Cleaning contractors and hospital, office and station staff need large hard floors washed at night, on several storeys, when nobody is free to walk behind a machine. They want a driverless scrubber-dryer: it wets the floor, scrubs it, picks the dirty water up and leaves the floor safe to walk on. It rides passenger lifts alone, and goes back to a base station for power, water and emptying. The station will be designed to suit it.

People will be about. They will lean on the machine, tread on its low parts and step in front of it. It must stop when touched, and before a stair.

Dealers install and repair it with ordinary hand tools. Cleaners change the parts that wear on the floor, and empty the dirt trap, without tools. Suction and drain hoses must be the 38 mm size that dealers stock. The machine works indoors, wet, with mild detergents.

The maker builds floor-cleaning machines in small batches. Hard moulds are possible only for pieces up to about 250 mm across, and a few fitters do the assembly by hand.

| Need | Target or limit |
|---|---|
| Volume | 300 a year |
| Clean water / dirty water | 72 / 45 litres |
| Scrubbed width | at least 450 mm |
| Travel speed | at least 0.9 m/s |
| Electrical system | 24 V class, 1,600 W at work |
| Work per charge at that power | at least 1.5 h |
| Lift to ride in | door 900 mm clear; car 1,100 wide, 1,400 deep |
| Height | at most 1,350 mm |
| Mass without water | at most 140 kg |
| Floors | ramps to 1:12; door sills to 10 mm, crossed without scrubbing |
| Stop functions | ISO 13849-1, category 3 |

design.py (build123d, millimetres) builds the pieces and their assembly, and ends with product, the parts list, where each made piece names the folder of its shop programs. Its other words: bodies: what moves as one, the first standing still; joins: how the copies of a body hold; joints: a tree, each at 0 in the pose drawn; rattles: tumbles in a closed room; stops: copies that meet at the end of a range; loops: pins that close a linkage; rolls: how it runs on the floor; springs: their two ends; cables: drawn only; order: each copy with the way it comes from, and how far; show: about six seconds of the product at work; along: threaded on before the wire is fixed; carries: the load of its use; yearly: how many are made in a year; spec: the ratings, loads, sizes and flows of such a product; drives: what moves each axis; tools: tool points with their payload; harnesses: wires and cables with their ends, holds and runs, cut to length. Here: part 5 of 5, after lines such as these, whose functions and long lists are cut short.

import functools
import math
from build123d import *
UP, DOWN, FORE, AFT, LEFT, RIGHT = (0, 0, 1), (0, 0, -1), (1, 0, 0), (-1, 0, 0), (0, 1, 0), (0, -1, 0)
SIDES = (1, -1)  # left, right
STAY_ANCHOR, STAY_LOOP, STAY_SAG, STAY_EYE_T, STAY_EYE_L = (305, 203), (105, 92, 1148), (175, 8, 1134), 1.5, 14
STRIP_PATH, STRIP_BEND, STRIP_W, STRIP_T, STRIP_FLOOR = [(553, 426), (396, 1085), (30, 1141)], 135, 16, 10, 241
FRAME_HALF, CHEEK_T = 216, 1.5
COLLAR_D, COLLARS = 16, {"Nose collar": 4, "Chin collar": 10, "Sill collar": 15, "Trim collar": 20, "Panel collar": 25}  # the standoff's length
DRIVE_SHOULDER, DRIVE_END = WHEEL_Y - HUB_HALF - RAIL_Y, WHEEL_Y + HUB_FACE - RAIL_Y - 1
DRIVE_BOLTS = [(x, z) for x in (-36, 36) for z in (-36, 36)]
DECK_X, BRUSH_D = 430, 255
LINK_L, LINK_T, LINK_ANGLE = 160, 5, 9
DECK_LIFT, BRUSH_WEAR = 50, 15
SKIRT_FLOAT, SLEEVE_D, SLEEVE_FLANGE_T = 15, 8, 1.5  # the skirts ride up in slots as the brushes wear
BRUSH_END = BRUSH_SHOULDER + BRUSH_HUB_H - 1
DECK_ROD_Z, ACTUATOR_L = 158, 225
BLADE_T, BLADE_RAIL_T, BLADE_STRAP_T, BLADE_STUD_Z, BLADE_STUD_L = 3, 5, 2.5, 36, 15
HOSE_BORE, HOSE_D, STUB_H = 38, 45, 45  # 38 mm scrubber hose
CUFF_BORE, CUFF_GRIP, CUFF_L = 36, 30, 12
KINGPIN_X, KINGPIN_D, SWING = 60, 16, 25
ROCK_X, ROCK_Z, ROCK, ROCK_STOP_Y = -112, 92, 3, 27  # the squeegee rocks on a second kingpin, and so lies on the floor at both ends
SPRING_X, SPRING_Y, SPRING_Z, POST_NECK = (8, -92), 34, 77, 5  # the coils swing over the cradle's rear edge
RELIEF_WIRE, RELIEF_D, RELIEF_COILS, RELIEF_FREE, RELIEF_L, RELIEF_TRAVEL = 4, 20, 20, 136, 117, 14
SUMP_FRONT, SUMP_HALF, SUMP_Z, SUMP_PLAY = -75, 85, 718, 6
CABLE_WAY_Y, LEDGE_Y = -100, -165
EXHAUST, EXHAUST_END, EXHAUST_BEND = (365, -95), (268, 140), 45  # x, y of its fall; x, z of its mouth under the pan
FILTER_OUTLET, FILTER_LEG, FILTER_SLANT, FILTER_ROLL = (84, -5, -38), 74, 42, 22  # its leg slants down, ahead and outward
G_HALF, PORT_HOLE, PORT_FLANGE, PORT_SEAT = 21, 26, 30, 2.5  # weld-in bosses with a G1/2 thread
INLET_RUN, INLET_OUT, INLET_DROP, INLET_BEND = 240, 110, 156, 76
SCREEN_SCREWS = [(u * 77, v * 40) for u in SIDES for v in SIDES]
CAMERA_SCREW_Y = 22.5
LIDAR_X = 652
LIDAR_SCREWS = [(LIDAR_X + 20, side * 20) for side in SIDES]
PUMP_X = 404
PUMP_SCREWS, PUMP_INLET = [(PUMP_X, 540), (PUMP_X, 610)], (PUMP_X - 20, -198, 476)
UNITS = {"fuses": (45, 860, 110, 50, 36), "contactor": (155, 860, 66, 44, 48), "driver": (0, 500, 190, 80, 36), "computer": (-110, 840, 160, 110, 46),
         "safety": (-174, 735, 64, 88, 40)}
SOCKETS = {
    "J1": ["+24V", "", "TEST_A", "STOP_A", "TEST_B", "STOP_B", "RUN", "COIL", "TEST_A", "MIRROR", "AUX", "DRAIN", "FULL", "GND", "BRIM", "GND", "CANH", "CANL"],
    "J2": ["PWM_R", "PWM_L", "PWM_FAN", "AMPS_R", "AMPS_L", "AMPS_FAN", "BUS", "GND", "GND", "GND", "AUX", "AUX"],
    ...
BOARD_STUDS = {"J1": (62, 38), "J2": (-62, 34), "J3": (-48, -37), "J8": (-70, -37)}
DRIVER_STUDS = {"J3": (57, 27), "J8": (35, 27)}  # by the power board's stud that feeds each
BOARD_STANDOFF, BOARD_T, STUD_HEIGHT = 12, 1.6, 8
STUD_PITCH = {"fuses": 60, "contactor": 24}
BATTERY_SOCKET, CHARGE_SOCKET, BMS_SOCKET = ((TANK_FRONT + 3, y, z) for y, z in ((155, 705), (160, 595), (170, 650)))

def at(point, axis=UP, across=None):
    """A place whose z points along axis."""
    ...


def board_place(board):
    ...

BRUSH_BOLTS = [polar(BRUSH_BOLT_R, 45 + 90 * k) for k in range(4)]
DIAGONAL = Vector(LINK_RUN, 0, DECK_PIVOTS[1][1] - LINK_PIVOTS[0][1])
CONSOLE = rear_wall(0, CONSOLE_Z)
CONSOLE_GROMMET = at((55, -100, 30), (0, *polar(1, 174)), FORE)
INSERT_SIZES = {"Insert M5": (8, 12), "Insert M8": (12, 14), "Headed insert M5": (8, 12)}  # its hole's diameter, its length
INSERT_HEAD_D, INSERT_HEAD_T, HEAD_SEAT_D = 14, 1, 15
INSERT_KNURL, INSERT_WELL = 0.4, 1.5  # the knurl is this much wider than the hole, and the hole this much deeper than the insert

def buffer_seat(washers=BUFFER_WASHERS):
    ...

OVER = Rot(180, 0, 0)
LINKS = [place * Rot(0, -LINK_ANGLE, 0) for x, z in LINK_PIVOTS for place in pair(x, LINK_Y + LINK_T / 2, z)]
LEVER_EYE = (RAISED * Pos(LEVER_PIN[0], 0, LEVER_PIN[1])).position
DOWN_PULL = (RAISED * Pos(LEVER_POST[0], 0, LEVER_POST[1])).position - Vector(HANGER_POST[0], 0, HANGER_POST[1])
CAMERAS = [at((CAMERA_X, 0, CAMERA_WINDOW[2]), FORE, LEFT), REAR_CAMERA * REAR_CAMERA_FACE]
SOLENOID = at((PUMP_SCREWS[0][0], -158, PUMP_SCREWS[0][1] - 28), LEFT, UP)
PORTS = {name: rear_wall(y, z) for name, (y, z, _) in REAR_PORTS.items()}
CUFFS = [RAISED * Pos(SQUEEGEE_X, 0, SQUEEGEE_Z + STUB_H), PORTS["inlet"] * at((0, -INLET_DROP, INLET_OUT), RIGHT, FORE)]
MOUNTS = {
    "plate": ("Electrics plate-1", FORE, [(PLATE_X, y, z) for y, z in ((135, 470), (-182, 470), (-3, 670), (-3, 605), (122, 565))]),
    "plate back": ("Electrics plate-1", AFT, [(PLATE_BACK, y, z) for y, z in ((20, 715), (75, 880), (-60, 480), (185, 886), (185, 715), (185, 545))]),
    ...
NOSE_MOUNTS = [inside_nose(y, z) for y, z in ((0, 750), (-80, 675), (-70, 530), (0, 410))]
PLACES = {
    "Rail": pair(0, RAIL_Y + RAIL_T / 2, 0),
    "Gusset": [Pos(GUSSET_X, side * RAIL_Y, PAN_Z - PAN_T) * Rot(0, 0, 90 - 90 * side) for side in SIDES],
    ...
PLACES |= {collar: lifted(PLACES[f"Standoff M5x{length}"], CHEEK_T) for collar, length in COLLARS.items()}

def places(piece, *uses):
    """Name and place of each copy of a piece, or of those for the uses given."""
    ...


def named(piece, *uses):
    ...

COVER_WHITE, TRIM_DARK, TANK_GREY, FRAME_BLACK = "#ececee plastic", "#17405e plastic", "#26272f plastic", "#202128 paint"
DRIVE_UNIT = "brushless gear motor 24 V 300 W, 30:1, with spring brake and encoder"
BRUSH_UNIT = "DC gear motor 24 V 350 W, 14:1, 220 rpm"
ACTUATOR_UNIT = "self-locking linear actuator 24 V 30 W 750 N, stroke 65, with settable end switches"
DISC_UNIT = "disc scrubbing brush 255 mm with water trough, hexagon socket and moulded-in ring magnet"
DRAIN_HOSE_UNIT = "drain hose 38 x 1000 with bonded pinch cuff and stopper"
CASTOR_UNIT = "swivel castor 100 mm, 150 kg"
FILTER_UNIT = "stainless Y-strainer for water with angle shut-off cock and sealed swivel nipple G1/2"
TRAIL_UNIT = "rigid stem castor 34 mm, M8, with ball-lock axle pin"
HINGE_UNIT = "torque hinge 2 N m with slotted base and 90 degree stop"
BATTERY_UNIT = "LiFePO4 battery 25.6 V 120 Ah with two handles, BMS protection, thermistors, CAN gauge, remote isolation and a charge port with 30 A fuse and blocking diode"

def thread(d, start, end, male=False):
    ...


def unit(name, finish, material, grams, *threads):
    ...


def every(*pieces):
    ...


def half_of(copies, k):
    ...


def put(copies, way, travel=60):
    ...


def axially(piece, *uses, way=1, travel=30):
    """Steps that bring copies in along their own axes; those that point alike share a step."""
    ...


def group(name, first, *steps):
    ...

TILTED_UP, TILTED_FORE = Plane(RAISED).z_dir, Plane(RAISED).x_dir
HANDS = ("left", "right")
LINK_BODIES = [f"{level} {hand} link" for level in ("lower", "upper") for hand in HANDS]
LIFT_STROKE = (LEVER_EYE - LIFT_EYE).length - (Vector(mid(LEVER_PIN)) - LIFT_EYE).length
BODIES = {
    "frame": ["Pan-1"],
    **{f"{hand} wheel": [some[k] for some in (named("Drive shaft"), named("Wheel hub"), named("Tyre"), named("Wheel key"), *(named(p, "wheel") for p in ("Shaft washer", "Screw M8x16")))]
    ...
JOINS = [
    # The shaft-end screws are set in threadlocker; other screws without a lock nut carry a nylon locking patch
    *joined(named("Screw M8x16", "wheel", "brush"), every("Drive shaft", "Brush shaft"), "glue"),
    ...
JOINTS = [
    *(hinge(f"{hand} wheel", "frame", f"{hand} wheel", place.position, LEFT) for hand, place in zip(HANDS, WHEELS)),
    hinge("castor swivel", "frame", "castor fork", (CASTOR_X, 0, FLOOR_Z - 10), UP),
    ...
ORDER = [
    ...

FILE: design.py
    put("@lid", UP), *axially("Screw M5x16", "hinges"), put("Hinge cap-1", UP), *axially("Screw M5x20", "cap"),
    # Squeegee
    group("squeegee", "Squeegee top-1", put(named("Weld nut"), -TILTED_UP), put(["Front rail-1", "Rear rail-1"], -TILTED_UP), put("Hose stub-1", TILTED_UP),
          *axially("Blade stud"), *({"put": [f"{end} {layer}-1"], "path": [TILTED_FORE * way * (BLADE_STUD_L + 1 - out), TILTED_UP * -70]}
                                    for end, way in (("Front", 1), ("Rear", -1)) for layer, out in (("blade", 0), ("strap", BLADE_T - 1))), *axially("Thumb nut", "blades"),
          put(named("End roller"), TILTED_UP), *axially("Shoulder screw"), *axially("Lock nut M6", "rollers"),
          *(step for k in (1, 2) for step in ({"group": f"trail castor {k}", "steps": [{"put": [f"Trail castor fork-{k}", f"Trail castor wheel-{k}", f"Trail castor pin-{k}"]}, put(f"Nut M8-{k}", TILTED_UP)]},
                                              put(f"@trail castor {k}", -TILTED_UP))), *axially("Nut M8", "over")),
    put("@squeegee", -TILTED_FORE, 100), *axially("Star knob", "squeegee"), put("Hose cuff-1", TILTED_UP),
]


# ---------------------------------------------------------------- Wiring
# Battery 25.6 V -> 100 A fuse (72 A without end, 114 A for seconds) -> 150 A contactor -> power board: traction driver 60 A (both wheel motors with their halls, encoders and brakes),
#   each brush 20 A and the fan 20 A on low-side switches, and AUX 5 A for the control board's two actuator bridges, pump and valves.
# Battery -> 6.3 A time-lag fuse -> key -> control board: computer 2 A (it feeds lidar, both cameras and screen), safety controller, and low-side switches
#   for lamps, strips and the contactor's coil. Its 12 V 1 A feeds the sonars, its 3.3 V 1 A the logic.
# The key's second pole wakes the battery, whose outlet is dead with the key off; its BMS reports charge, current and the dock's contact over CAN.
# Dock contacts -> the battery's charge port, 25 A: its 30 A fuse guards these wires, and its diode keeps the bare contacts dead. Computer and driver end the CAN bus.
# Stop circuit: the safety controller reads both contacts of the button on test pulses of their own (STOP_A, STOP_B), the edge's 8k2 loop, the three drop
#   sensors (it feeds them, and proves at each start that their outputs fall), the contactor's mirror contact, and the microcontroller's heartbeat (ALIVE).
#   Its pulse-tested outputs are RUN (coil and precharge), and STO_A, STO_B and AHEAD to the traction driver.
# The button, a lost heartbeat, a short or a welded contactor drops all four: all six drives are cut, and the spring brakes close.
# A touch on the edge or a missing floor drops AHEAD and both STO lines, and leaves RUN, so that deck and squeegee rise. Two seconds later the STO lines
#   return without AHEAD: the driver then takes only reverse, at 0.1 m/s, and the robot backs off. AHEAD returns once edge and sensors are clear.
# The robot slows to 0.2 m/s near an obstacle, and stops from that in 27 (3 to switch, 70 ms, 10 of braking). It reverses no faster, watched by the rear camera.
# On a ramp this 0.2 becomes 0.1, and the robot runs down at 0.7 at most.
def end(copy, by, place, point=(0, 0, 0), out=UP, **more):
    """An end on a bought unit, given in that unit's own coordinates."""
    mouth = Plane(place * at(point, out))
    return {"on": copy, "by": by, "at": mouth.origin, "out": mouth.z_dir, **more}


def lead(copy, point, out, by="lead", **more):
    return end(copy, by, places(copy.rsplit("-", 1)[0])[copy], point, out, **more)


def float_plug(number):
    return lead(f"Level switch-{number}", (0, 0, 12), UP, "Superseal 2", row=LEFT)


def lamp_plug(copy):
    return lead(copy, (0, 0, -22), DOWN, "Superseal 2", row=UP)


def camera_plug(number):
    return lead(f"Depth camera-{number}", (45, 0, 12), FORE, "USB-C", row=Plane(CAMERAS[number - 1]).z_dir)


def stud(copy, unit, side, out):
    return lead(copy, (side * STUD_PITCH[unit] / 2, 0, UNITS[unit][4]), out, "ring M6", row=FORE)


def socket(board, ref, **more):
    return {"board": f"{board} board-1", "ref": ref, **more}


def board_stud(ref, out=UP):
    return socket("Power", ref, by="ring M5", at=(board_place("power") * Pos(*BOARD_STUDS[ref], BOARD_T + STUD_HEIGHT + 0.1)).position, out=out, row=FORE)


def tie(face, number, along, bundle):
    _, normal, points = MOUNTS[face]
    return {"tie": named("Tie mount", face)[number], "at": Vector(points[number]) + Vector(normal) * (4.7 + bundle / 2), "along": along}


def fork(point, along):
    return {"at": point, "along": along}


def tie_in_nose(number, bundle):
    mount = Plane(NOSE_MOUNTS[number])
    return {"tie": named("Tie mount", "nose")[number], "at": mount.origin + mount.z_dir * (4.7 + bundle / 2), "along": mount.z_dir.cross(Vector(LEFT))}


SENSOR_PINS = (1, 3, 4)  # supply, ground and signal of a three-pole M8 plug to IEC 60947-5-2


def fan_out(ref, *loads):
    """Wires from the pins of a control board socket, in turn, to each (end, its pins or their count, size, amps)."""
    colours = {"+24V": "red", "AUX": "brown", "+12V": "orange", "GND": "black"}
    pins = [(f"{name}.{k}", size, amps) for name, used, size, amps in loads for k in (range(1, used + 1) if isinstance(used, int) else used)]
    return [[net, f"board.{k}", pin, f"{size} {colours.get(net, 'blue')}", amps] for k, (net, (pin, size, amps)) in enumerate(zip(SOCKETS[ref], pins), 1)]


def supply(name, source, load, amps, plus=2, minus=1):
    """Both wires of a power board output."""
    return [[f"{name}+", f"{source}.2", f"{load}.{plus}", "2.5 mm2 silicone red", amps],
            [f"{name}-", f"{source}.1", f"{load}.{minus}", "2.5 mm2 silicone black", amps]]


def jumper(name, after, first, second, *way, cover=None, **conductors):
    return {"name": name, "after": after, "ends": {"board": first, "unit": second}, "runs": [{"via": ["board", *way, "unit"], **({"cover": cover} if cover else {})}], **conductors}


def wheel_harness(k, side):
    motor, driver = f"Drive gearmotor-{k + 1}", "Traction driver-1"
    signals = ["+5V", "0V", "HALL_A", "HALL_B", "HALL_C", "ENC_A", "ENC_B", "BRAKE+", "BRAKE-", "TEMP"]
    holds = {"bridge": tie("bridge", k, FORE, 11), "rail": tie(f"{HANDS[k]} rail", 0, UP, 11)}
    fall = [270, (402, -100, 392), (365, -168, 345)]
    if side > 0:  # tied to the cheek, clear of the trailing brush's motor
        holds["cheek"] = tie("cheek foot", 0, UP, 11)
        fall = [200, (395, 100, 398), (368, 168, 396), "cheek", 132]
    return {
        "name": f"{HANDS[k].title()} wheel", "after": "@electrics",
        "ends": {"phases": lead(driver, (side * 68, -39, 20), RIGHT, "MR60", row=LEFT, keyed="left and right reach only their own side"),
                 "signals": lead(driver, (side * 44, -39, 20), RIGHT, "Micro-Fit 2x5", row=LEFT, keyed="left and right reach only their own side"),
                 "motor": lead(motor, (232, -side * 22, -42), FORE, pitch=1.5)},
        "holds": holds,
        "runs": [["phases", 95, "bridge"], ["signals", 105, "bridge"], {"via": ["bridge", *fall, "rail", 185, (310, side * 160, 145), "motor"], "cover": "braid"}],
        "wires": [[phase, f"phases.{pin}", f"motor.{pin}", f"2.5 mm2 silicone {colour}", 15] for pin, (phase, colour) in enumerate(zip("UVW", ("yellow", "green", "blue")), 1)]
        + [[net, f"signals.{pin}", f"motor.{pin + 3}", "AWG24 white", 0.5 if "BRAKE" in net else 0.05] for pin, net in enumerate(signals, 1)]}


MAIN, MAIN_AMPS = "16 mm2 silicone", 72
WATER_HOSE = [{"kind": "PU hose 12x8", "d": 12, "from": "board", "to": "unit"}]
ALONG_PAN = ["pan0", 118, "pan1", 118, "pan2", 118, "pan3"]
ON_PLATE = named("Screw M3x8", "boards")[0]
HARNESSES = [
    jumper("Fuse link", ON_PLATE, stud("Fuse block-1", "fuses", 1, FORE), stud("Contactor-1", "contactor", -1, AFT), 50,
           wires=[["FUSED", "board.1", "unit.1", f"{MAIN} red", MAIN_AMPS]]),
    jumper("Motor bus", ON_PLATE, board_stud("J1"), stud("Contactor-1", "contactor", 1, RIGHT), 150,
           wires=[["+24V", "board.1", "unit.1", f"{MAIN} red", MAIN_AMPS]]),
    *(jumper(name, ON_PLATE, board_stud(ref, DOWN), lead("Traction driver-1", (*DRIVER_STUDS[ref], UNITS["driver"][4]), LEFT, "ring M5", row=FORE), 78,
             wires=[[net, "board.1", "unit.1", f"10 mm2 silicone {colour}", 30]])
      for name, ref, net, colour in (("Driver supply", "J3", "DRIVE+", "red"), ("Driver return", "J8", "GND", "black"))),
    jumper("Board link", ON_PLATE, socket("Control", "J2"), socket("Power", "J7"), 105,
           wires=[[net, f"board.{k}", f"unit.{k}", *{"GND": ("AWG20 black", 2.5), "AUX": ("AWG20 brown", 2)}.get(net, ("AWG24 white", 0.01))] for k, net in enumerate(SOCKETS["J2"], 1)]),
    jumper("Computer", ON_PLATE, socket("Control", "J3"), lead("Computer-1", (20, -43, 46), UP, "Micro-Fit 2x2", row=LEFT), 180, cover="twisted",
           wires=fan_out("J3", ("unit", 4, "AWG20", 2))),
    jumper("Driver CAN", ON_PLATE, socket("Control", "J4"), lead("Traction driver-1", (-55, 28, 36), UP, "Micro-Fit 2x3", row=LEFT), 70, cover="twisted",
           wires=fan_out("J4", ("unit", 6, "AWG20", 0.05))),
    jumper("Safety", ON_PLATE, socket("Control", "J8"), lead("Safety controller-1", (0, -10, UNITS["safety"][4]), UP, "Micro-Fit 2x10", row=LEFT), 110,
           wires=fan_out("J8", ("unit", 19, "AWG20", 0.4))),
    {"name": "Battery", "after": "@camera",
     "ends": {"battery": lead("Battery-1", BATTERY_SOCKET, FORE, "SB175", row=LEFT, after="@battery"), "fuse": stud("Fuse block-1", "fuses", -1, RIGHT), "ground": board_stud("J2")},
     "holds": {"fork": fork((462, 30, 775), FORE)},
     "runs": [["battery", 200, "fork"], ["fork", 98, "fuse"], ["fork", 75, "ground"]],
     "wires": [["BATTERY", "battery.1", "fuse.1", f"{MAIN} red", MAIN_AMPS + 6], ["GND", "battery.2", "ground.1", f"{MAIN} black", MAIN_AMPS + 6]]},
    {"name": "Charging", "after": "Battery bar-1",
     "ends": {"battery": lead("Battery-1", CHARGE_SOCKET, FORE, "SB50", row=LEFT, after="@battery"), "dock": lead("Charge contacts-1", (0, 0, -8), DOWN, "screw", pitch=8)},
     "holds": {"bridge": tie("bridge back", 1, UP, 11.6), **{f"pan{k}": tie("pan", k, FORE, 11.6) for k in range(4)}},
     "runs": [{"via": ["battery", 260, "bridge", 233, (348, 34, 270), *ALONG_PAN, 115, "dock"], "cover": "braid"}],
     "wires": [["CHARGE+", "battery.1", "dock.1", "6 mm2 silicone red", 25], ["CHARGE-", "battery.2", "dock.2", "6 mm2 silicone black", 25]]},
    *(wheel_harness(k, side) for k, side in enumerate(SIDES)),
    {"name": "Brushes", "after": "@electrics",
     "ends": {"out_r": socket("Power", "J4", keyed="green housings"), "out_l": socket("Power", "J5", keyed="red housings"),
              **{hand: lead(copy, (56, 0, -190), FORE) for hand, copy in zip(HANDS, named("Brush gearmotor"))}},
     "holds": {"high": tie("plate", 4, UP, 10), "plate": tie("plate", 0, UP, 10), "bridge0": tie("bridge front", 0, LEFT, 8), "bridge1": tie("bridge front", 1, LEFT, 8)},
     "runs": [["out_r", 125, "high"], ["out_l", 115, "high", 96, "plate", 260, (505, 128, 345), "left"],
              ["plate", 100, "bridge0", 145, "bridge1", 232, (530, -126, 355), "right"]],
     "wires": supply("R", "out_r", "right", 14) + supply("L", "out_l", "left", 14, plus=1, minus=2)},  # crossed, so that the brushes turn against each other
    {"name": "Fan", "after": "@recovery tank",
     "ends": {"board": socket("Power", "J6", keyed="yellow housings"), "fan": lead("Suction fan-1", (44, 0, 110), FORE)},
     "holds": {"low": tie("left cheek", 0, UP, 8), "high": tie("left cheek", 1, UP, 8)},
     "runs": [["board", 145, "low", 220, (490, 205, 905), "high", 265, "fan"]],
     "wires": supply("FAN", "board", "fan", 14)},
    {"name": "Console", "after": "@camera",
     "ends": {"board": socket("Control", "J1"), "usb": lead("Computer-1", (5, -54, 30), RIGHT, "USB-C", row=LEFT), "usb3": lead("Computer-1", (-16, -54, 30), RIGHT, "USB-A", row=LEFT),
              "fuse": lead("Fuse block-1", (35, -24, 24), RIGHT, "spade 6.3"), "coil": lead("Contactor-1", (-8, -21, 24), RIGHT, "JST VH 4", row=LEFT),
              "bms": lead("Battery-1", BMS_SOCKET, FORE, "M12 4", after="@battery"), "full": float_plug(2), "brim": float_plug(3),
              "drain": lead("Drain valve-1", (24, -56, 40), FORE, "Superseal 2", row=UP), "camera": camera_plug(2),
              "key": lead("Key switch-1", (0, 0, -30), DOWN, "Mini-Fit 2x2", row=LEFT), "stop": lead("Stop button-1", (-11, 0, -30), AFT, "Micro-Fit 2x2", row=UP),
              "screen": lead("Touchscreen-1", (0, -47.8, -14), RIGHT, "USB-C", row=LEFT)},
     "holds": {"behind": fork((445, -115, 724), FORE), "plate": tie("plate back", 0, LEFT, 6), "top": tie("plate back", 1, UP, 3), "front": fork((482, 112, 775), FORE),
               "way": {"by": "tape", "on": "Clean tank-1", "at": (-105, CABLE_WAY_Y, SUMP_Z), "along": FORE},
               "saddle": {"tie": "Cable saddle-1", "at": (PLACES["Cable saddle"][0] * Pos(13, 0, 6.7)).position, "along": UP},
               "gland": fork((CONSOLE * Pos(35, -80, 12)).position, LEFT)},
     "runs": [["board", 140, (525, -126, 692), (480, -120, 716), "behind"], ["usb", 85, "behind"], ["usb3", 85, "behind"], ["behind", 145, "plate", 125, "front", 65, "fuse"],
              ["front", 75, "coil"], ["plate", 200, "top", 200, "full"], ["plate", 230, "bms"], ["behind", 125, "brim"],
              {"via": ["behind", 635, (395, -148, 740), (345, -140, 752), (250, CABLE_WAY_Y, 750), (-30, CABLE_WAY_Y, 750), "way",
                       300, (-170, -96, 765), *((CONSOLE * CONSOLE_GROMMET * Pos(0, 0, z)).position for z in (15, 0)), "gland"], "cover": "braid"},
              ["way", 160, (-180, -60, 703), "drain"], ["way", 150, (-160, -100, 690), "saddle", 155, "camera"], ["gland", 100, "key"], ["gland", 60, "stop"], ["gland", 90, "screen"]],
     "wires": [["CONTROL", "fuse.1", "key.1", "AWG18 red", 4], ["+24V", "key.2", "board.1", "AWG18 red", 4],
               ["WAKE_A", "bms.3", "key.3", "AWG24 grey", 0.01], ["WAKE_B", "bms.4", "key.4", "AWG24 grey", 0.01],
               ["TEST_A", "board.3", "stop.1", "AWG24 yellow", 0.01], ["STOP_A", "stop.2", "board.4", "AWG24 yellow", 0.01],
               ["TEST_B", "board.5", "stop.3", "AWG24 white", 0.01], ["STOP_B", "stop.4", "board.6", "AWG24 white", 0.01],
               ["RUN", "board.7", "coil.1", "AWG20 yellow", 0.25], ["COIL", "coil.2", "board.8", "AWG20 blue", 0.25],
               ["TEST_A", "board.9", "coil.3", "AWG22 yellow", 0.01], ["MIRROR", "coil.4", "board.10", "AWG22 white", 0.01],
               ["AUX", "board.11", "drain.1", "AWG20 brown", 0.2], ["DRAIN", "board.12", "drain.2", "AWG20 blue", 0.2],
               ["FULL", "board.13", "full.1", "AWG22 white", 0.01], ["GND", "board.14", "full.2", "AWG22 black", 0.01],
               ["BRIM", "board.15", "brim.1", "AWG22 white", 0.01], ["GND", "board.16", "brim.2", "AWG22 black", 0.01]],
     "cables": [{"kind": "USB cable", "d": 4, "from": "usb", "to": "screen", "amps": 1}, {"kind": "USB cable", "d": 4, "from": "usb3", "to": "camera", "amps": 0.7},
                {"kind": "2x0.22 twisted pair", "d": 2.8, "from": "board", "to": "bms", "cores": [["CANH", "17", "1", "yellow", 0.05], ["CANL", "18", "2", "green", 0.05]]}]},
    {"name": "Chassis", "after": "@electrics",
     "ends": {"board": socket("Control", "J5"),
              **{name: lead(copy, (45, -21, 35), RIGHT, "Deutsch 2", row=FORE) for name, copy in zip(("deck", "lift"), named("Actuator"))},
              **{f"lamp{k}": lamp_plug(copy) for k, copy in enumerate(named("Blue lamp", "rear"))},
              "pump": lead("Water pump-1", (PUMP_X, -183, 626), UP, "Deutsch 2", row=LEFT), "valve": lead("Solenoid valve-1", (48, 0, 22), FORE, "Superseal 2", row=LEFT),
              "empty": float_plug(1)},
     "holds": {"behind": fork((450, -127, 520), FORE), "plate": tie("plate back", 2, LEFT, 7), "bridge": tie("bridge back", 0, UP, 7),
               "lip0": tie("lip", 0, LEFT, 4), "lip1": tie("lip", 1, LEFT, 4), **{f"pan{k}": tie("pan", k + 4, FORE, 6) for k in range(4)}},
     "runs": [["board", 135, (525, -127, 548), (480, -127, 520), "behind", 85, "plate", 120, "bridge"], ["behind", 185, "pump"], ["behind", 95, "valve"],
              ["bridge", 145, "deck"], ["bridge", 155, "empty"], {"via": ["bridge", 243, (346, -34, 270), *ALONG_PAN], "cover": "braid"},
              ["pan3", 100, "lift"], ["pan3", 160, (-125, -36, 222), (-139, -8, 216), "lip1", 165, (-100, 95, 205), "lamp0"],
              ["pan3", 125, "lip0", 110, "lamp1"]],
     "wires": fan_out("J5", ("deck", 2, "AWG20 silicone", 2), ("lift", 2, "AWG20 silicone", 2), ("lamp0", 2, "AWG20", 0.1), ("lamp1", 2, "AWG20", 0.1),
                      ("pump", 2, "AWG20", 0.9), ("valve", 2, "AWG20", 0.2), ("empty", 2, "AWG22", 0.01))},
    {"name": "Bumper", "after": "Light strip-2",
     "ends": {"board": socket("Control", "J6"), "edge": lead("Safety edge-1", (524.5, -240, 131), AFT, "M8 4"),
              **{f"drop{k}": lead(copy, (0, 0, -30), DOWN, "M8 3") for k, copy in enumerate(named("Drop sensor"))},
              **{f"strip{k}": lead(copy, (STRIP_PATH[0][0], -STRIP_T / 2 * SIDES[k], STRIP_PATH[0][1]), (0, -SIDES[k], 0), "Micro-Fit 2x1", row=UP) for k, copy in enumerate(named("Light strip"))}},
     "holds": {"plate": tie("plate", 1, UP, 7), "high": tie("right cheek", 0, UP, 7), "low": tie("right cheek", 1, UP, 6), "right": tie("floor", 0, FORE, 5),
               "middle": tie("floor", 1, LEFT, 4.5), "left": tie("floor", 2, FORE, 4.5), "cheek": tie("left cheek", 2, UP, 4.5), "bar": tie("camera bar", 0, UP, 3)},
     "runs": [{"via": ["board", 155, "plate", 110, "high", 91, "low", 230, (550, -190, 262), "right", 160, (682, -70, 142), "middle"], "cover": "tape"},
              {"via": ["middle", 160, (682, 70, 142), "left", 235, (550, 190, 262), "cheek"], "cover": "tape"}, ["cheek", 160, "strip0"],
              ["plate", 120, "strip1"], ["low", 205, (476, -208, 150), "edge"], ["low", 195, (555, -180, 266), "drop1"], ["cheek", 200, (555, 180, 266), "drop0"],
              ["board", 170, (590, -130, 585), "bar", 205, (590, -60, 725), "drop2"]],
     "wires": fan_out("J6", ("edge", 2, "AWG24", 0.01), *((f"drop{k}", SENSOR_PINS, "AWG24", 0.03) for k in range(3)),
                      ("strip0", 2, "AWG20", 0.35), ("strip1", 2, "AWG20", 0.35))},
    # The nose's lead is long enough to plug in while the shell stands on the floor in front of the robot; shut, it hangs in a loop
    {"name": "Nose", "after": named("Ring nut M22", "nose")[-1],
     "ends": {"board": socket("Control", "J7", after="@nose"), **{f"eye{k}": lead(copy, (0, 0, -20), DOWN, "JST PH 3", row=LEFT, keyed="labelled left and right") for k, copy in enumerate(named("Sonar eye"))},
              **{f"lamp{k}": lamp_plug(copy) for k, copy in enumerate(named("Blue lamp", "nose"))}},
     "holds": {"brow": tie_in_nose(0, 4.2), "root": tie_in_nose(1, 6.5), "cheek": tie_in_nose(2, 4.2), "chin": tie_in_nose(3, 4.2)},
     "runs": [{"via": ["board", 620, (548, -70, 630), (552, -75, 510), (580, -78, 475), (606, -80, 510), (606, -80, 670), (630, -80, 708), "root"], "cover": "tape"},
              ["root", 148.2, (664, -74, 600), "cheek", 148, (675, -35, 470), "chin", 230, "lamp0"], ["chin", 230, "lamp1"],
              ["root", 125, (648, -45, 705), "brow", 175, "eye0"], ["brow", 175, "eye1"]],
     "wires": fan_out("J7", ("eye0", 3, "AWG24", 0.03), ("eye1", 3, "AWG24", 0.03), ("lamp0", 2, "AWG20", 0.1), ("lamp1", 2, "AWG20", 0.1))},
    {"name": "Lidar", "after": "@electrics",
     "ends": {"computer": lead("Computer-1", (56, -54, 20), RIGHT, "RJ45", row=LEFT), "lidar": lead("Lidar-1", (-40, 0, 28), AFT)},
     "holds": {"high": tie("plate", 2, UP, 5.5), "low": tie("plate", 3, UP, 5.5), "web": tie("web", 0, UP, 5.5)},
     "runs": [["computer", 115, "high", 65.3, "low", 390, (518, 0, 530), "web", 120, "lidar"]],
     "cables": [{"kind": "Cat6 cable", "d": 5.5, "from": "computer", "to": "lidar", "amps": 0.2}]},
    jumper("Camera", "@camera", lead("Computer-1", (55, -43, 46), UP, "USB-A", row=LEFT), camera_plug(1), 300, (620, 85, 690),
           cables=[{"kind": "USB cable", "d": 4, "from": "board", "to": "unit", "amps": 0.7}]),
    jumper("Water intake", "@pump", lead("Water filter-1", FILTER_OUTLET, FORE, "fitting"), lead("Water pump-1", PUMP_INLET, DOWN, "fitting"), 310, cables=WATER_HOSE),
    jumper("Water feed", "@pump", lead("Solenoid valve-1", (0, 0, 58), UP, "fitting"), lead("Tee nozzle-1", (0, 0, 38), UP, "fitting"), 530, (394, -48, 445), (440, -45, 300), cables=WATER_HOSE),
    jumper("Water link", "Ring nut M12-2", *(lead(copy, (26, 0, 12), FORE, "fitting") for copy in every("Tee nozzle", "Elbow nozzle")), 129, cables=WATER_HOSE),
    {"name": "Tray drain", "after": "@tray",
     "ends": {"tray": lead("Tray drain-1", (34, 0, -15), FORE, "fitting"), "floor": {"by": "open", "at": (258, 202, 110), "out": UP}},
     "holds": {**{f"plate{k}": tie("plate back", k + 3, UP, 14) for k in range(3)}, "cheek": tie("cheek foot", 1, UP, 14), "rail": tie("rail outside", 0, FORE, 14)},
     "runs": [["tray", 176, "plate0", 172, "plate1", 171, "plate2", 259, (461, 192, 435), "cheek", 180, "rail", 132, "floor"]],
     "cables": [{"kind": "PVC hose 14x10", "d": 14, "from": "tray", "to": "floor"}]},
]
# The 38 mm suction hose is a stretch hose; its lower cuff grips the squeegee's stub and comes off by hand, its upper is clipped to the inlet pipe
SUCTION_WAY = [("squeegee", Plane(CUFFS[0] * Pos(0, 0, CUFF_L))),
               ("frame", Plane(PLACES["Hose holder"][1] * at((0, 0, INLET_OUT), LEFT))),
               ("frame", Plane(CUFFS[1] * Pos(0, 0, CUFF_L) * OVER))]
# The lid's stay is a wire rope that lies slack over the hatch, and is taut just before the hinges reach their stops
STAY_WAY = [("frame", Plane(PLACES["Stay eye"][0] * at((-STAY_EYE_L, 0, STAY_EYE_T / 2), AFT))),
            ("frame", Plane(at(STAY_LOOP, RIGHT))),
            ("lid", Plane(at(STAY_SAG, FORE))),
            ("lid", Plane(PLACES["Stay eye"][1] * at((-STAY_EYE_L, 0, STAY_EYE_T / 2), (1, 0, 1))))]

product = {
    "name": "ITR iScrubbot autonomous floor scrubber",
    "yearly": 300,
    "pieces": {
        "Nose shell": {"folder": "nose_shell", "material": "ABS", "finish": COVER_WHITE},
        "Camera pane": {"folder": "camera_pane", "material": "acrylic", "finish": "clear"},
        "Lid": {"folder": "lid", "material": "ABS", "finish": COVER_WHITE},
        "Lid liner": {"folder": "lid_liner", "material": "ABS", "finish": COVER_WHITE},
        "Hinge block": {"folder": "hinge_block", "material": "aluminium 5052-H32", "finish": "aluminium"},
        "Hinge cap": {"folder": "hinge_cap", "material": "PA12", "finish": TANK_GREY},
        "Hinge shim": {"folder": "hinge_shim", "material": "stainless steel 304", "finish": "stainless steel"},
        "Drip tray": {"folder": "drip_tray", "material": "ABS", "finish": TANK_GREY},
        "Tray seal": {"folder": "tray_seal", "material": "foam", "finish": "black rubber"},
        "Right panel": {"folder": "right_panel", "material": "ABS", "finish": COVER_WHITE},
        "Left panel": {"folder": "left_panel", "material": "ABS", "finish": COVER_WHITE},
        "Right trim": {"folder": "right_trim", "material": "ABS", "finish": TRIM_DARK},
        "Left trim": {"folder": "left_trim", "material": "ABS", "finish": TRIM_DARK},
        "Right sill": {"folder": "right_sill", "material": "ABS", "finish": TANK_GREY},
        "Left sill": {"folder": "left_sill", "material": "ABS", "finish": TANK_GREY},
        "Clean tank": {"folder": "clean_tank", "material": "HDPE", "finish": TANK_GREY},
        "Recovery tank": {"folder": "recovery_tank", "material": "HDPE", "finish": TANK_GREY},
        "Overflow pipe": {"folder": "overflow_pipe", "material": "HDPE", "finish": TANK_GREY},
        "Hatch cover": {"folder": "hatch_cover", "material": "acrylic", "finish": "clear"},
        "Hatch gasket": {"folder": "hatch_gasket", "material": "foam", "finish": "black rubber"},
        "Fan gasket": {"folder": "fan_gasket", "material": "foam", "finish": "black rubber"},
        "Debris basket": {"folder": "debris_basket", "material": "PP", "finish": "yellow plastic"},
        "Air pipe": {"folder": "air_pipe", "material": "HDPE", "finish": TANK_GREY},
        "Float cage": {"folder": "float_cage", "material": "PP", "finish": "grey plastic"},
        "Inlet pipe": {"folder": "inlet_pipe", "material": "stainless steel 304", "finish": "stainless steel"},
        "Inlet flange": {"folder": "inlet_flange", "material": "stainless steel 304", "finish": "stainless steel"},
        "Tank tie": {"folder": "tank_tie", "material": "stainless steel 304", "finish": "stainless steel"},
        "Battery bar": {"folder": "battery_bar", "material": "mild steel S235", "finish": "zinc steel"},
        "Battery door": {"folder": "battery_door", "material": "aluminium 5052-H32", "finish": "aluminium"},
        "Battery pad": {"folder": "battery_pad", "material": "foam", "finish": "black rubber"},
        "Hose holder": {"folder": "hose_holder", "material": "mild steel S235", "finish": FRAME_BLACK},
        "Handle": {"folder": "handle", "material": "HDPE", "finish": TANK_GREY},
        "Console": {"folder": "console", "material": "ABS", "finish": TANK_GREY},
        "Pan": {"folder": "pan", "material": "mild steel S235", "finish": FRAME_BLACK},
        "Rail": {"folder": "rail", "material": "mild steel S235", "finish": FRAME_BLACK},
        "Gusset": {"folder": "gusset", "material": "mild steel S235", "finish": FRAME_BLACK},
        "Cross member": {"folder": "cross_member", "material": "mild steel S235", "finish": FRAME_BLACK},
        "Hanger": {"folder": "hanger", "material": "mild steel S235", "finish": FRAME_BLACK},
        "Anchor lug": {"folder": "anchor_lug", "material": "mild steel S235", "finish": FRAME_BLACK},
        "Nose floor": {"folder": "nose_floor", "material": "mild steel S235", "finish": FRAME_BLACK},
        "Floor rib": {"folder": "floor_rib", "material": "mild steel S235", "finish": FRAME_BLACK},
        "Drop bracket": {"folder": "drop_bracket", "material": "mild steel S235", "finish": FRAME_BLACK},
        "Bumper band": {"folder": "bumper_band", "material": "mild steel S235", "finish": FRAME_BLACK},
        "Cheek": {"folder": "cheek", "material": "mild steel S235", "finish": FRAME_BLACK},
        "Bridge": {"folder": "bridge", "material": "mild steel S235", "finish": FRAME_BLACK},
        "Electrics plate": {"folder": "electrics_plate", "material": "aluminium 5052-H32", "finish": "aluminium"},
        "Camera bar": {"folder": "camera_bar", "material": "aluminium 5052-H32", "finish": "aluminium"},
        "Rear camera bracket": {"folder": "rear_camera_bracket", "material": "aluminium 5052-H32", "finish": "aluminium"},

        "Power board": {"folder": "power_board", "material": "FR4", "finish": "green plastic"},
        "Control board": {"folder": "control_board", "material": "FR4", "finish": "green plastic"},
        "Wheel hub": {"folder": "wheel_hub", "material": "aluminium A356", "finish": "#7d7f86 paint"},
        "Tyre": {"folder": "tyre", "material": "rubber NR", "finish": "#55555a plastic"},
        "Deck": {"folder": "deck", "material": "mild steel S235", "finish": FRAME_BLACK},
        "Deck tower": {"folder": "deck_tower", "material": "mild steel S235", "finish": FRAME_BLACK},
        "Deck lug": {"folder": "deck_lug", "material": "mild steel S235", "finish": FRAME_BLACK},
        "Deck link": {"folder": "deck_link", "material": "mild steel S235", "finish": "zinc steel"},
        "Skirt": {"folder": "skirt", "material": "rubber NR", "finish": "#a8303c plastic"},
        "Skirt strap": {"folder": "skirt_strap", "material": "stainless steel 304", "finish": FRAME_BLACK},
        "Brush hub": {"folder": "brush_hub", "material": "free-cutting steel 11SMnPb30", "finish": "zinc steel"},
        "Pivot pin": {"folder": "pivot_pin", "material": "stainless steel 303", "finish": "stainless steel"},
        "Clevis pin": {"folder": "clevis_pin", "material": "stainless steel 303", "finish": "stainless steel"},
        "Cradle": {"folder": "cradle", "material": "mild steel S235", "finish": FRAME_BLACK},
        "Lever": {"folder": "lever", "material": "mild steel S235", "finish": FRAME_BLACK},
        "Spring seat": {"folder": "spring_seat", "material": "mild steel S235", "finish": FRAME_BLACK},
        "Relief plunger": {"folder": "relief_plunger", "material": "stainless steel 303", "finish": "stainless steel"},
        "Relief spring": {"folder": "relief_spring", "material": "stainless steel 304", "finish": "stainless steel"},
        "Swivel boss": {"folder": "swivel_boss", "material": "mild steel S235", "finish": FRAME_BLACK},
        "Kingpin": {"folder": "kingpin", "material": "stainless steel 304", "finish": "stainless steel"},
        "Swing arm": {"folder": "swing_arm", "material": "stainless steel 304", "finish": "stainless steel"},
        "Yoke": {"folder": "yoke", "material": "mild steel S235", "finish": FRAME_BLACK},
        "Squeegee top": {"folder": "squeegee_top", "material": "stainless steel 304", "finish": "stainless steel"},
        "Front rail": {"folder": "front_rail", "material": "stainless steel 304", "finish": "stainless steel"},
        "Rear rail": {"folder": "rear_rail", "material": "stainless steel 304", "finish": "stainless steel"},
        "Front blade": {"folder": "front_blade", "material": "rubber NR", "finish": "#b9a99a plastic"},
        "Rear blade": {"folder": "rear_blade", "material": "rubber NR", "finish": "#b9a99a plastic"},
        "Front strap": {"folder": "front_strap", "material": "stainless steel 304", "finish": "stainless steel"},
        "Rear strap": {"folder": "rear_strap", "material": "stainless steel 304", "finish": "stainless steel"},
        "Hose stub": {"folder": "hose_stub", "material": "stainless steel 304", "finish": "stainless steel"},
        "End roller": {"folder": "end_roller", "material": "acetal (POM)", "finish": "grey plastic"},
        "Drive gearmotor": unit(DRIVE_UNIT, "black paint", "aluminium A380", 3900, *(thread(8, (x, y, 0), (x, y, -16)) for x, y in DRIVE_BOLTS)),
        "Drive shaft": unit(DRIVE_UNIT, "stainless steel", "stainless steel 420", 450, thread(8, (0, 0, DRIVE_END), (0, 0, DRIVE_END - 19))),
        "Brush gearmotor": unit(BRUSH_UNIT, "black paint", "aluminium A380", 3900, *(thread(8, (x, y, 0), (x, y, -16)) for x, y in BRUSH_BOLTS)),
        "Brush shaft": unit(BRUSH_UNIT, "stainless steel", "stainless steel 420", 280, thread(8, (0, 0, BRUSH_END), (0, 0, BRUSH_END - 19))),
        "Wheel key": unit("parallel key DIN 6885 B 6x6x40", "stainless steel", "stainless steel 304", 11),
        "Brush key": unit("parallel key DIN 6885 B 6x6x20", "stainless steel", "stainless steel 304", 6),
        "Shaft washer": unit("shaft end washer 8.4 x 28 x 3", "black paint", "stainless steel 304", 13),
        "Brush": unit(DISC_UNIT, "#1f3f9a plastic", "PP", 600),
        "Brush magnet": unit(DISC_UNIT, "chrome", "NdFeB", 12),
        "Actuator": unit(ACTUATOR_UNIT, "aluminium", "aluminium A380", 750),
        "Actuator rod": unit(ACTUATOR_UNIT, "chrome", "steel", 130),
        "Castor plate": unit(CASTOR_UNIT, "zinc steel", "mild steel S235", 230),
        "Castor fork": unit(CASTOR_UNIT, "zinc steel", "mild steel S235", 450),
        "Castor wheel": unit(CASTOR_UNIT, "dark grey plastic", "PA6", 300),
        "Trail castor fork": unit(TRAIL_UNIT, "stainless steel", "stainless steel 304", 40, thread(8, (0, 0, 41), (0, 0, 70), True)),
        "Trail castor wheel": unit(TRAIL_UNIT, "grey plastic", "PA6", 15),
        "Trail castor pin": unit(TRAIL_UNIT, "stainless steel", "stainless steel 304", 15),
        "Link bush": unit("flanged polymer plain bush 10x12x6", "dark grey plastic", "acetal (POM)", 1),
        "Swivel bush": unit("flanged polymer plain bush 16x18x12", "dark grey plastic", "acetal (POM)", 1.5),
        "Skirt sleeve": unit("flanged spacer sleeve 5.2 x 8 x 9", "stainless steel", "stainless steel 304", 3),
        "Handle sleeve": unit("knurled flanged compression limiter 9 x 12 x 22", "black paint", "stainless steel 304", 11),
        "Centring spring": unit("extension spring 2.5 x 18 with two hooks, free length 80, 4.6 N/mm", "stainless steel", "stainless steel 304", 41),
        "Squeegee spring": unit("extension spring 2.5 x 18 with two hooks, free length 66, 6.1 N/mm", "stainless steel", "stainless steel 304", 32),
        "Pressure spring": unit("extension spring 2.8 x 22 with two hooks, free length 118, 2.5 N/mm", "stainless steel", "stainless steel 304", 95),
        "Short spring post": unit("spring anchor post M5 x 10", "stainless steel", "stainless steel 304", 6, thread(5, (0, 0, 0), (0, 0, -5), True)),
        "Tall spring post": unit("spring anchor post M5 x 16", "stainless steel", "stainless steel 304", 9, thread(5, (0, 0, 0), (0, 0, -5), True)),
        "Side spring post": unit("spring anchor post M5 x 16", "stainless steel", "stainless steel 304", 9, thread(5, (0, 0, 0), (0, 0, -5), True)),
        "Blade stud": unit("weld stud ISO 13918 PT M5 x 15", "stainless steel", "stainless steel 304", 2, thread(5, (0, 0, 1), (0, 0, BLADE_STUD_L), True)),
        "Thumb nut": {"bought": "DIN466 M5", "material": "brass C360", "finish": "chrome"},  # plated brass does not gall on the studs
        "Shoulder screw": unit("shoulder screw ISO 7379 8 x 16 M6", "stainless steel", "stainless steel 304", 14, thread(6, (0, 0, -2), (0, 0, -11), True)),
        "Thumb screw": unit("flat knurled thumb screw M5 x 20, head 20 x 4", "stainless steel", "stainless steel 304", 13, thread(5, (0, 0, 0), (0, 0, -20), True)),
        "Weld nut": unit("weld nut DIN 929 M8", "stainless steel", "stainless steel 304", 6, thread(8, (0, 0, 0), (0, 0, 6.5))),
        "Star knob": unit("star knob 32 with stainless stud M8x18", "black plastic", "stainless steel 304", 20, thread(8, (0, 0, 0), (0, 0, -18), True)),
        **{piece: unit(f"knurled heat-set insert M{d}, {hole + INSERT_KNURL} x {length}{head}", "brass", "brass C360", grams, thread(d, (0, 0, 0), (0, 0, -length)))
           for (piece, (hole, length)), (d, grams, head) in zip(INSERT_SIZES.items(), ((5, 3.5, ""), (8, 8, ""), (5, 4.4, f", with head {INSERT_HEAD_D} x {INSERT_HEAD_T}")))},
        "Panel boss": unit("plain ABS spacer 10 x 20 x 10", COVER_WHITE, "ABS", 2.5),
        "Trim boss": unit("plain ABS spacer 6.5 x 14 x 5", "black plastic", "ABS", 1),
        **{collar: unit(f"plain nylon spacer 7 x {COLLAR_D} x {length - CHEEK_T}", "black plastic", "PA6", round(0.185 * (length - CHEEK_T), 1)) for collar, length in COLLARS.items()},
        "Tank boss": unit("weld-in tank boss G1/2", "black plastic", "HDPE", 3, thread(G_HALF, (0, 0, PORT_SEAT), (0, 0, -13))),
        "Tank washer": unit("large washer 8.4 x 24 x 2", "stainless steel", "stainless steel 304", 6),
        "Panel washer": unit("large nylon washer 5.3 x 15 x 1.2", COVER_WHITE, "PA6", 0.2),
        "Sill washer": unit("large nylon washer 5.3 x 16 x 1.2", "black plastic", "PA6", 0.2),
        "Large washer": unit("heavy washer DIN 7349 5.3 x 15 x 2", "stainless steel", "stainless steel 304", 2.4),
        "Washer M4": {"bought": "ISO7089 M4", "material": "stainless steel 304", "finish": "stainless steel"},
        "Battery": unit(BATTERY_UNIT, "#2c4a78 plastic", "ABS", 24000),
        "Suction fan": unit("bypass vacuum motor 24 V 340 W with fan", "zinc steel", "steel DC01", 1900),
        "Silencer": unit("foam-lined in-line exhaust silencer, 38 mm cuff and spigot", "dark grey plastic", "TPE", 90),
        "Exhaust hose": unit("exhaust hose 38 x 720", "black rubber", "TPE", 250),
        "Hose cuff": unit("soft cuff for 38 mm suction hose", "black rubber", "TPE", 22),
        "Float ball": {**unit("hollow float ball 36", "white plastic", "PP", 14), "rattles": True},  # loose in its cage; the water lifts it to its seat
        "Water pump": unit("diaphragm water pump 24 V 20 W", "black plastic", "PA6-GF30", 450, *(thread(5, (x, -FRAME_HALF, z), (x, 11 - FRAME_HALF, z)) for x, z in PUMP_SCREWS), thread(13, SOLENOID.position, SOLENOID.position + Vector(RIGHT) * 10)),
        "Solenoid valve": unit("solenoid water valve 24 V 5 W, G1/4, normally closed", "white plastic", "PA6-GF30", 110, thread(13, (0, 0, 0), (0, 0, -9), True)),
        "Water filter": unit(FILTER_UNIT, "stainless steel", "stainless steel 316", 320),
        "Filter nipple": unit(FILTER_UNIT, "stainless steel", "stainless steel 316", 70, thread(G_HALF, (0, 0, -PORT_SEAT), (0, 0, 11), True)),
        "Tray drain": unit("solvent-weld drain elbow 20 with 11 mm barb", "black plastic", "ABS", 8),
        "Elbow nozzle": unit("bulkhead elbow M12x1 with 9 mm barb and 2 mm jet", "brass", "brass C360", 45, thread(12, (0, 0, 0), (0, 0, -9), True)),
        "Tee nozzle": unit("bulkhead run tee M12x1 with 9 mm barbs and 2 mm jet", "brass", "brass C360", 48, thread(12, (0, 0, 0), (0, 0, -9), True)),
        "Ring nut M12": unit("back nut M12x1", "brass", "brass C360", 6, thread(12, (0, 0, 0), (0, 0, 5))),
        "Filler neck": unit("weld-in filler elbow 50 with vented screw cap", "black plastic", "HDPE", 90),
        "Dock inlet": unit("weld-in dock fill coupling G1/2 with check valve", "blue plastic", "HDPE", 25),
        "Drain valve": unit("motorised ball valve DN25 24 V 5 W, self-closing, with M33x2 tank fitting and elbow spout", "dark grey plastic", "PVC", 320, thread(33, (0, 0, 0), (0, 0, -14), True)),
        "Drain hose": unit(DRAIN_HOSE_UNIT, "black rubber", "TPE", 350),
        "Drain cuff": unit(DRAIN_HOSE_UNIT, "grey plastic", "TPE", 60),
        "Drain spigot": unit("weld-in hose spigot 38", "black plastic", "HDPE", 14),
        "Hose clip": unit("worm-drive hose clip DIN 3017 32-50 x 9", "stainless steel", "stainless steel 304", 20),
        "Valve washer": unit("flat sealing washer 33 x 44 x 2", "black rubber", "rubber EPDM", 2),
        "Inlet grommet": unit("tank grommet 38 x 46", "black rubber", "rubber EPDM", 10),
        "Plate grommet": unit("cable grommet 34 x 40", "black rubber", "rubber EPDM", 6),
        "Console grommet": unit("cable grommet 22 x 28", "black rubber", "rubber EPDM", 4),
        "Level switch": unit("side-entry float level switch G1/2 with face seal", "white plastic", "PP", 20, thread(G_HALF, (0, 0, 0), (0, 0, -14), True)),
        "Touchscreen": unit("7 inch panel-mount touch display with speaker and gasket, USB-C 5 V 5 W", "black plastic", "PC", 350, *(thread(4, (x, y, 0), (x, y, 8)) for x, y in SCREEN_SCREWS)),
        "Stop button": unit("latching emergency stop button 22 mm, two NC contacts 24 V 10 A", "red plastic", "PA6-GF30", 50, thread(22, (0, 0, 0), (0, 0, -14), True)),
        "Key switch": unit("two-pole key switch 19 mm 24 V 10 A", "chrome", "zinc", 50, thread(19, (0, 0, 0), (0, 0, -14), True)),
        "Ring nut M19": unit("panel nut M19x1", "black plastic", "PA6-GF30", 2, thread(19, (0, 0, 0), (0, 0, 5))),
        "Ring nut M22": unit("panel nut M22x1", "black plastic", "PA6-GF30", 2, thread(22, (0, 0, 0), (0, 0, 5))),
        "Blue lamp": unit("blue LED marker lamp 22 mm 24 V 2 W", "#5a6cff plastic", "PC", 25, thread(22, (0, 0, 0), (0, 0, -14), True)),
        "Ring nut M33": unit("back nut M33x2", "dark grey plastic", "PVC", 4, thread(33, (0, 0, 0), (0, 0, 5))),
        "Light strip": unit("side-bending silicone LED light strip 16 x 10, 24 V 8 W", "#bff4ff plastic", "silicone", 185),
        "Safety edge": unit("self-adhesive bumper safety edge switch 26 x 40, travel 28, with 8k2 end resistor", "#4a4c5c plastic", "rubber EPDM", 400),
        "Drop sensor": unit("laser time-of-flight drop sensor M22 24 V 0.6 W, range 1.5 m, PNP output on while the floor is in range", "black plastic", "PA6-GF30", 30, thread(22, (0, 0, 0), (0, 0, -14), True)),
        "Sonar eye": unit("ultrasonic sensor M22 12 V 0.3 W", "black plastic", "ABS", 15, thread(22, (0, 0, 0), (0, 0, -14), True)),
        "Lidar": unit("2D lidar 4 W, power over Ethernet", "#151a4a plastic", "PC", 250, *(thread(4, (x - LIDAR_X, y, 0), (x - LIDAR_X, y, 9)) for x, y in LIDAR_SCREWS)),
        "Depth camera": unit("depth camera IP65 with inertial unit and sealed USB-C socket, 5 V 3 W", "black plastic", "aluminium A380", 80, *(thread(3, (side * CAMERA_SCREW_Y, 0, 0), (side * CAMERA_SCREW_Y, 0, 7)) for side in SIDES)),
        "Charge contacts": unit("two-pole dock charging contact block 50 A", "copper", "PA6-GF30", 150),
        "Fuse block": unit("fuse block 58 V, main fuse 100 A and control fuse T 6.3 A", "black plastic", "PBT-GF30 V0", 120),
        "Contactor": unit("DC contactor 150 A with mirror contact, coil 24 V 6 W", "black plastic", "PBT-GF30 V0", 240),
        "Traction driver": unit("dual brushless motor driver 24 V 2 x 40 A with CAN, two-channel safe torque off, safe direction input and brake outputs", "aluminium", "aluminium A380", 650),
        "Computer": unit("fanless navigation computer 24 V 30 W with PoE port, CAN, Wi-Fi, 4G and lift radios", "dark grey paint", "aluminium A380", 750),
        "Safety controller": unit("configurable safety controller with 8k2 edge input, ISO 13849 category 3, 24 V 3 W", "yellow plastic", "PC", 160),
        "Tie mount": unit("adhesive cable tie mount 19 x 19", "black plastic", "PA6", 1),
        "Cable saddle": unit("screw-on cable tie saddle M5", "black plastic", "PA6", 1),
        "Hinge base": unit(HINGE_UNIT, "black paint", "zinc", 45),
        "Hinge leaf": unit(HINGE_UNIT, "black paint", "zinc", 50),
        "Lid buffer": unit("rubber buffer 20 x 30 with M5 female thread", "black rubber", "rubber EPDM", 13, thread(5, buffer_seat().position, (buffer_seat() * Pos(0, 0, -9)).position)),
        "Bonding stud": unit("bonding stud M5 x 16 with 23 mm perforated head", "stainless steel", "stainless steel 304", 6, thread(5, (0, 0, 0), (0, 0, -16), True)),
        "Stay eye": unit("swaged eye M5 for 1.2 wire rope", "stainless steel", "stainless steel 304", 2),
        "Standoff M3x12": {"bought": "STANDOFF M3x12"},
        "Standoff M5x4": {"bought": "STANDOFF M5x4"},
        "Standoff M5x10": {"bought": "STANDOFF M5x10"},
        "Standoff M5x15": {"bought": "STANDOFF M5x15"},
        "Standoff M5x20": {"bought": "STANDOFF M5x20"},
        "Standoff M5x25": {"bought": "STANDOFF M5x25"},
        "Clinch nut M4": {"bought": "CLINCH M4"},
        "Clinch nut M5": {"bought": "CLINCH M5"},
        "Pin clip": {"bought": "DIN6799 8", "material": "stainless steel 304", "finish": "stainless steel"},
        "Kingpin clip": {"bought": "DIN6799 12", "material": "stainless steel 304", "finish": "stainless steel"},
        "Stop screw": {"bought": "ISO4762 M6x14", "material": "stainless steel 304", "finish": "stainless steel"},
        "Nut M8": {"bought": "ISO4032 M8", "material": "stainless steel 304", "finish": "stainless steel"},
        "Lock nut M5": {"bought": "ISO7040 M5", "material": "stainless steel 304", "finish": "stainless steel"},
        "Lock nut M6": {"bought": "ISO7040 M6", "material": "stainless steel 304", "finish": "stainless steel"},
        "Lock nut M8": {"bought": "ISO7040 M8", "material": "stainless steel 304", "finish": "stainless steel"},
        "Screw M3x8": {"bought": "ISO7380 M3x8", "material": "stainless steel 304", "finish": "stainless steel"},
        "Screw M4x10": {"bought": "ISO7380 M4x10", "material": "stainless steel 304", "finish": "stainless steel"},
        "Flange screw": unit("flanged button head screw ISO 7380-2 M5 x 8", "stainless steel", "stainless steel 304", 2.3, thread(5, (0, 0, 0), (0, 0, -8), True)),
        "Screw M5x10": {"bought": "ISO7380 M5x10", "material": "stainless steel 304", "finish": "stainless steel"},
        "Screw M5x12": {"bought": "ISO7380 M5x12", "material": "stainless steel 304", "finish": "stainless steel"},
        "Screw M5x16": {"bought": "ISO7380 M5x16", "material": "stainless steel 304", "finish": "stainless steel"},
        "Screw M5x20": {"bought": "ISO7380 M5x20", "material": "stainless steel 304", "finish": "stainless steel"},
        "Screw M5x25": {"bought": "ISO7380 M5x25", "material": "stainless steel 304", "finish": "stainless steel"},
        "Screw M8x16": {"bought": "ISO7380 M8x16", "material": "stainless steel 304", "finish": "stainless steel"},
        "Screw M8x20": {"bought": "ISO7380 M8x20", "material": "stainless steel 304", "finish": "stainless steel"},
        "Screw M8x35": {"bought": "ISO7380 M8x35", "material": "stainless steel 304", "finish": "stainless steel"},
    },
    "bodies": BODIES,
    "joins": JOINS,
    "joints": JOINTS,
    "loops": [
        *({"between": [body, "deck"], "at": (place * Pos(LINK_L, 0)).position, "axis": LEFT} for body, place in zip(LINK_BODIES[1:], LINKS[1:])),
        {"between": ["deck rod", "deck"], "at": [DECK_X, 0, DECK_ROD_Z], "axis": LEFT},
        {"between": ["squeegee rod", "cradle"], "at": LEVER_EYE, "axis": LEFT},
    ],
    "stops": [
        *({"joint": "squeegee swing", "at": side * SWING, "between": ["Swing arm-1", "Stop screw-1"]} for side in SIDES),
        *({"joint": "squeegee rock", "at": side * ROCK, "between": ["Stop screw-2", "Swing arm-1"]} for side in SIDES),
        *({"joint": f"{hand} skirt", "at": height, "between": [half_of(named("Skirt sleeve"), k)[0], "Deck-1"]} for k, hand in enumerate(HANDS) for height in (0, SKIRT_FLOAT)),
        {"joint": "squeegee relief", "at": 0, "between": [*named("Large washer", "relief"), "Spring seat-1"]},
        {"joint": "lid", "at": 0, "between": ["Lid buffer-1", "Hatch cover-1"]},
        {"joint": "lid", "at": 90, "between": ["Hinge leaf-1", "Hinge base-1"]},  # the stay is taut first, and takes the hand's force
    ],
    "springs": [{"copy": copy, "from": [first, place.position], "to": [second, (place * Pos(0, 0, length)).position]}
                for piece, first, second, length in (("Centring spring", "swing arm", "cradle", SPRING_X[0] - SPRING_X[1]),
                                                     ("Squeegee spring", "frame", "cradle", DOWN_PULL.length),  # they add 55 N at the blades
                                                     ("Relief spring", "plunger", "cradle", RELIEF_L),
                                                     ("Pressure spring", "frame", "deck", DIAGONAL.length))  # they add 95 N to the deck's 150 N on the floor
                for copy, place in places(piece).items()],
    "rolls": {"along": FORE, "wheels": [["left wheel", "Tyre-1"], ["right wheel", "Tyre-2"], ["castor wheel", "Castor wheel-1"]]},
    "drives": [
        *({"joint": f"{hand} wheel", "by": [f"Drive gearmotor-{k}", f"Drive shaft-{k}"], "rated": 22, "peak": 50, "speed": 570, "brake": True} for k, hand in enumerate(HANDS, 1)),
        *({"joint": f"{hand} brush", "by": [f"Brush gearmotor-{k}", f"Brush shaft-{k}"], "rated": 11, "peak": 15, "speed": 1320} for k, hand in enumerate(HANDS, 1)),
        *({"joint": joint, "by": [f"Actuator-{k}", f"Actuator rod-{k}"], "rated": 750, "peak": 1000, "speed": 10, "brake": True} for k, joint in enumerate(("deck lift", "squeegee lift"), 1)),
    ],
    "tools": [{"on": "Clean tank-1", "at": [80, 0, 435], "payload_kg": 72}, {"on": "Recovery tank-1", "at": [103, 0, 880], "payload_kg": 45}],  # the water
    "harnesses": HARNESSES,
    "cables": [{"d": d, "finish": finish, "through": [[body, plane.origin, plane.z_dir] for body, plane in way]}
               for d, finish, way in ((HOSE_D, "black rubber", SUCTION_WAY), (1.2, "stainless steel", STAY_WAY))],
    "order": ORDER,
    "carries": [{"on": ["Clean tank-1"], "newtons": 710}, {"on": ["Recovery tank-1"], "newtons": 440}],  # 72 and 45 litres
    "show": [
        {"light": True, "seconds": 0.5},
        {"move": {"deck lift": DECK_LIFT, "squeegee lift": LIFT_STROKE}, "seconds": 1},
        {"move": {"roll": 350, "left brush": -720, "right brush": 720, "squeegee swing": 14}, "seconds": 1.3, "steady": True},
        {"move": {"roll": 700, "left brush": -1440, "right brush": 1440, "squeegee swing": -14}, "seconds": 1.3, "steady": True},
        {"move": {"deck lift": 0, "squeegee lift": 0, "squeegee swing": 0}, "seconds": 1},
        {"move": {"lid": 70}, "seconds": 0.8},
        {"move": {"lid": 0}, "seconds": 0.6},
    ],
    "spec": {
        "size": [1000, 840, 1200], "grams": 110000, "volts": 24, "watts": 1600,
        "flows": [
            {"of": "water", "in": (PORTS["filler"] * Pos(0, 0, 20)).position, "out": (PLACES["Water filter"][0] * Pos(FILTER_OUTLET) * Pos(-4, 0, 0)).position, "bore": 5},
            {"of": "air", "in": (CUFFS[1] * Pos(0, 0, -25)).position, "out": [EXHAUST_END[0], EXHAUST[1], EXHAUST_END[1] + 10], "bore": 20}]},
}
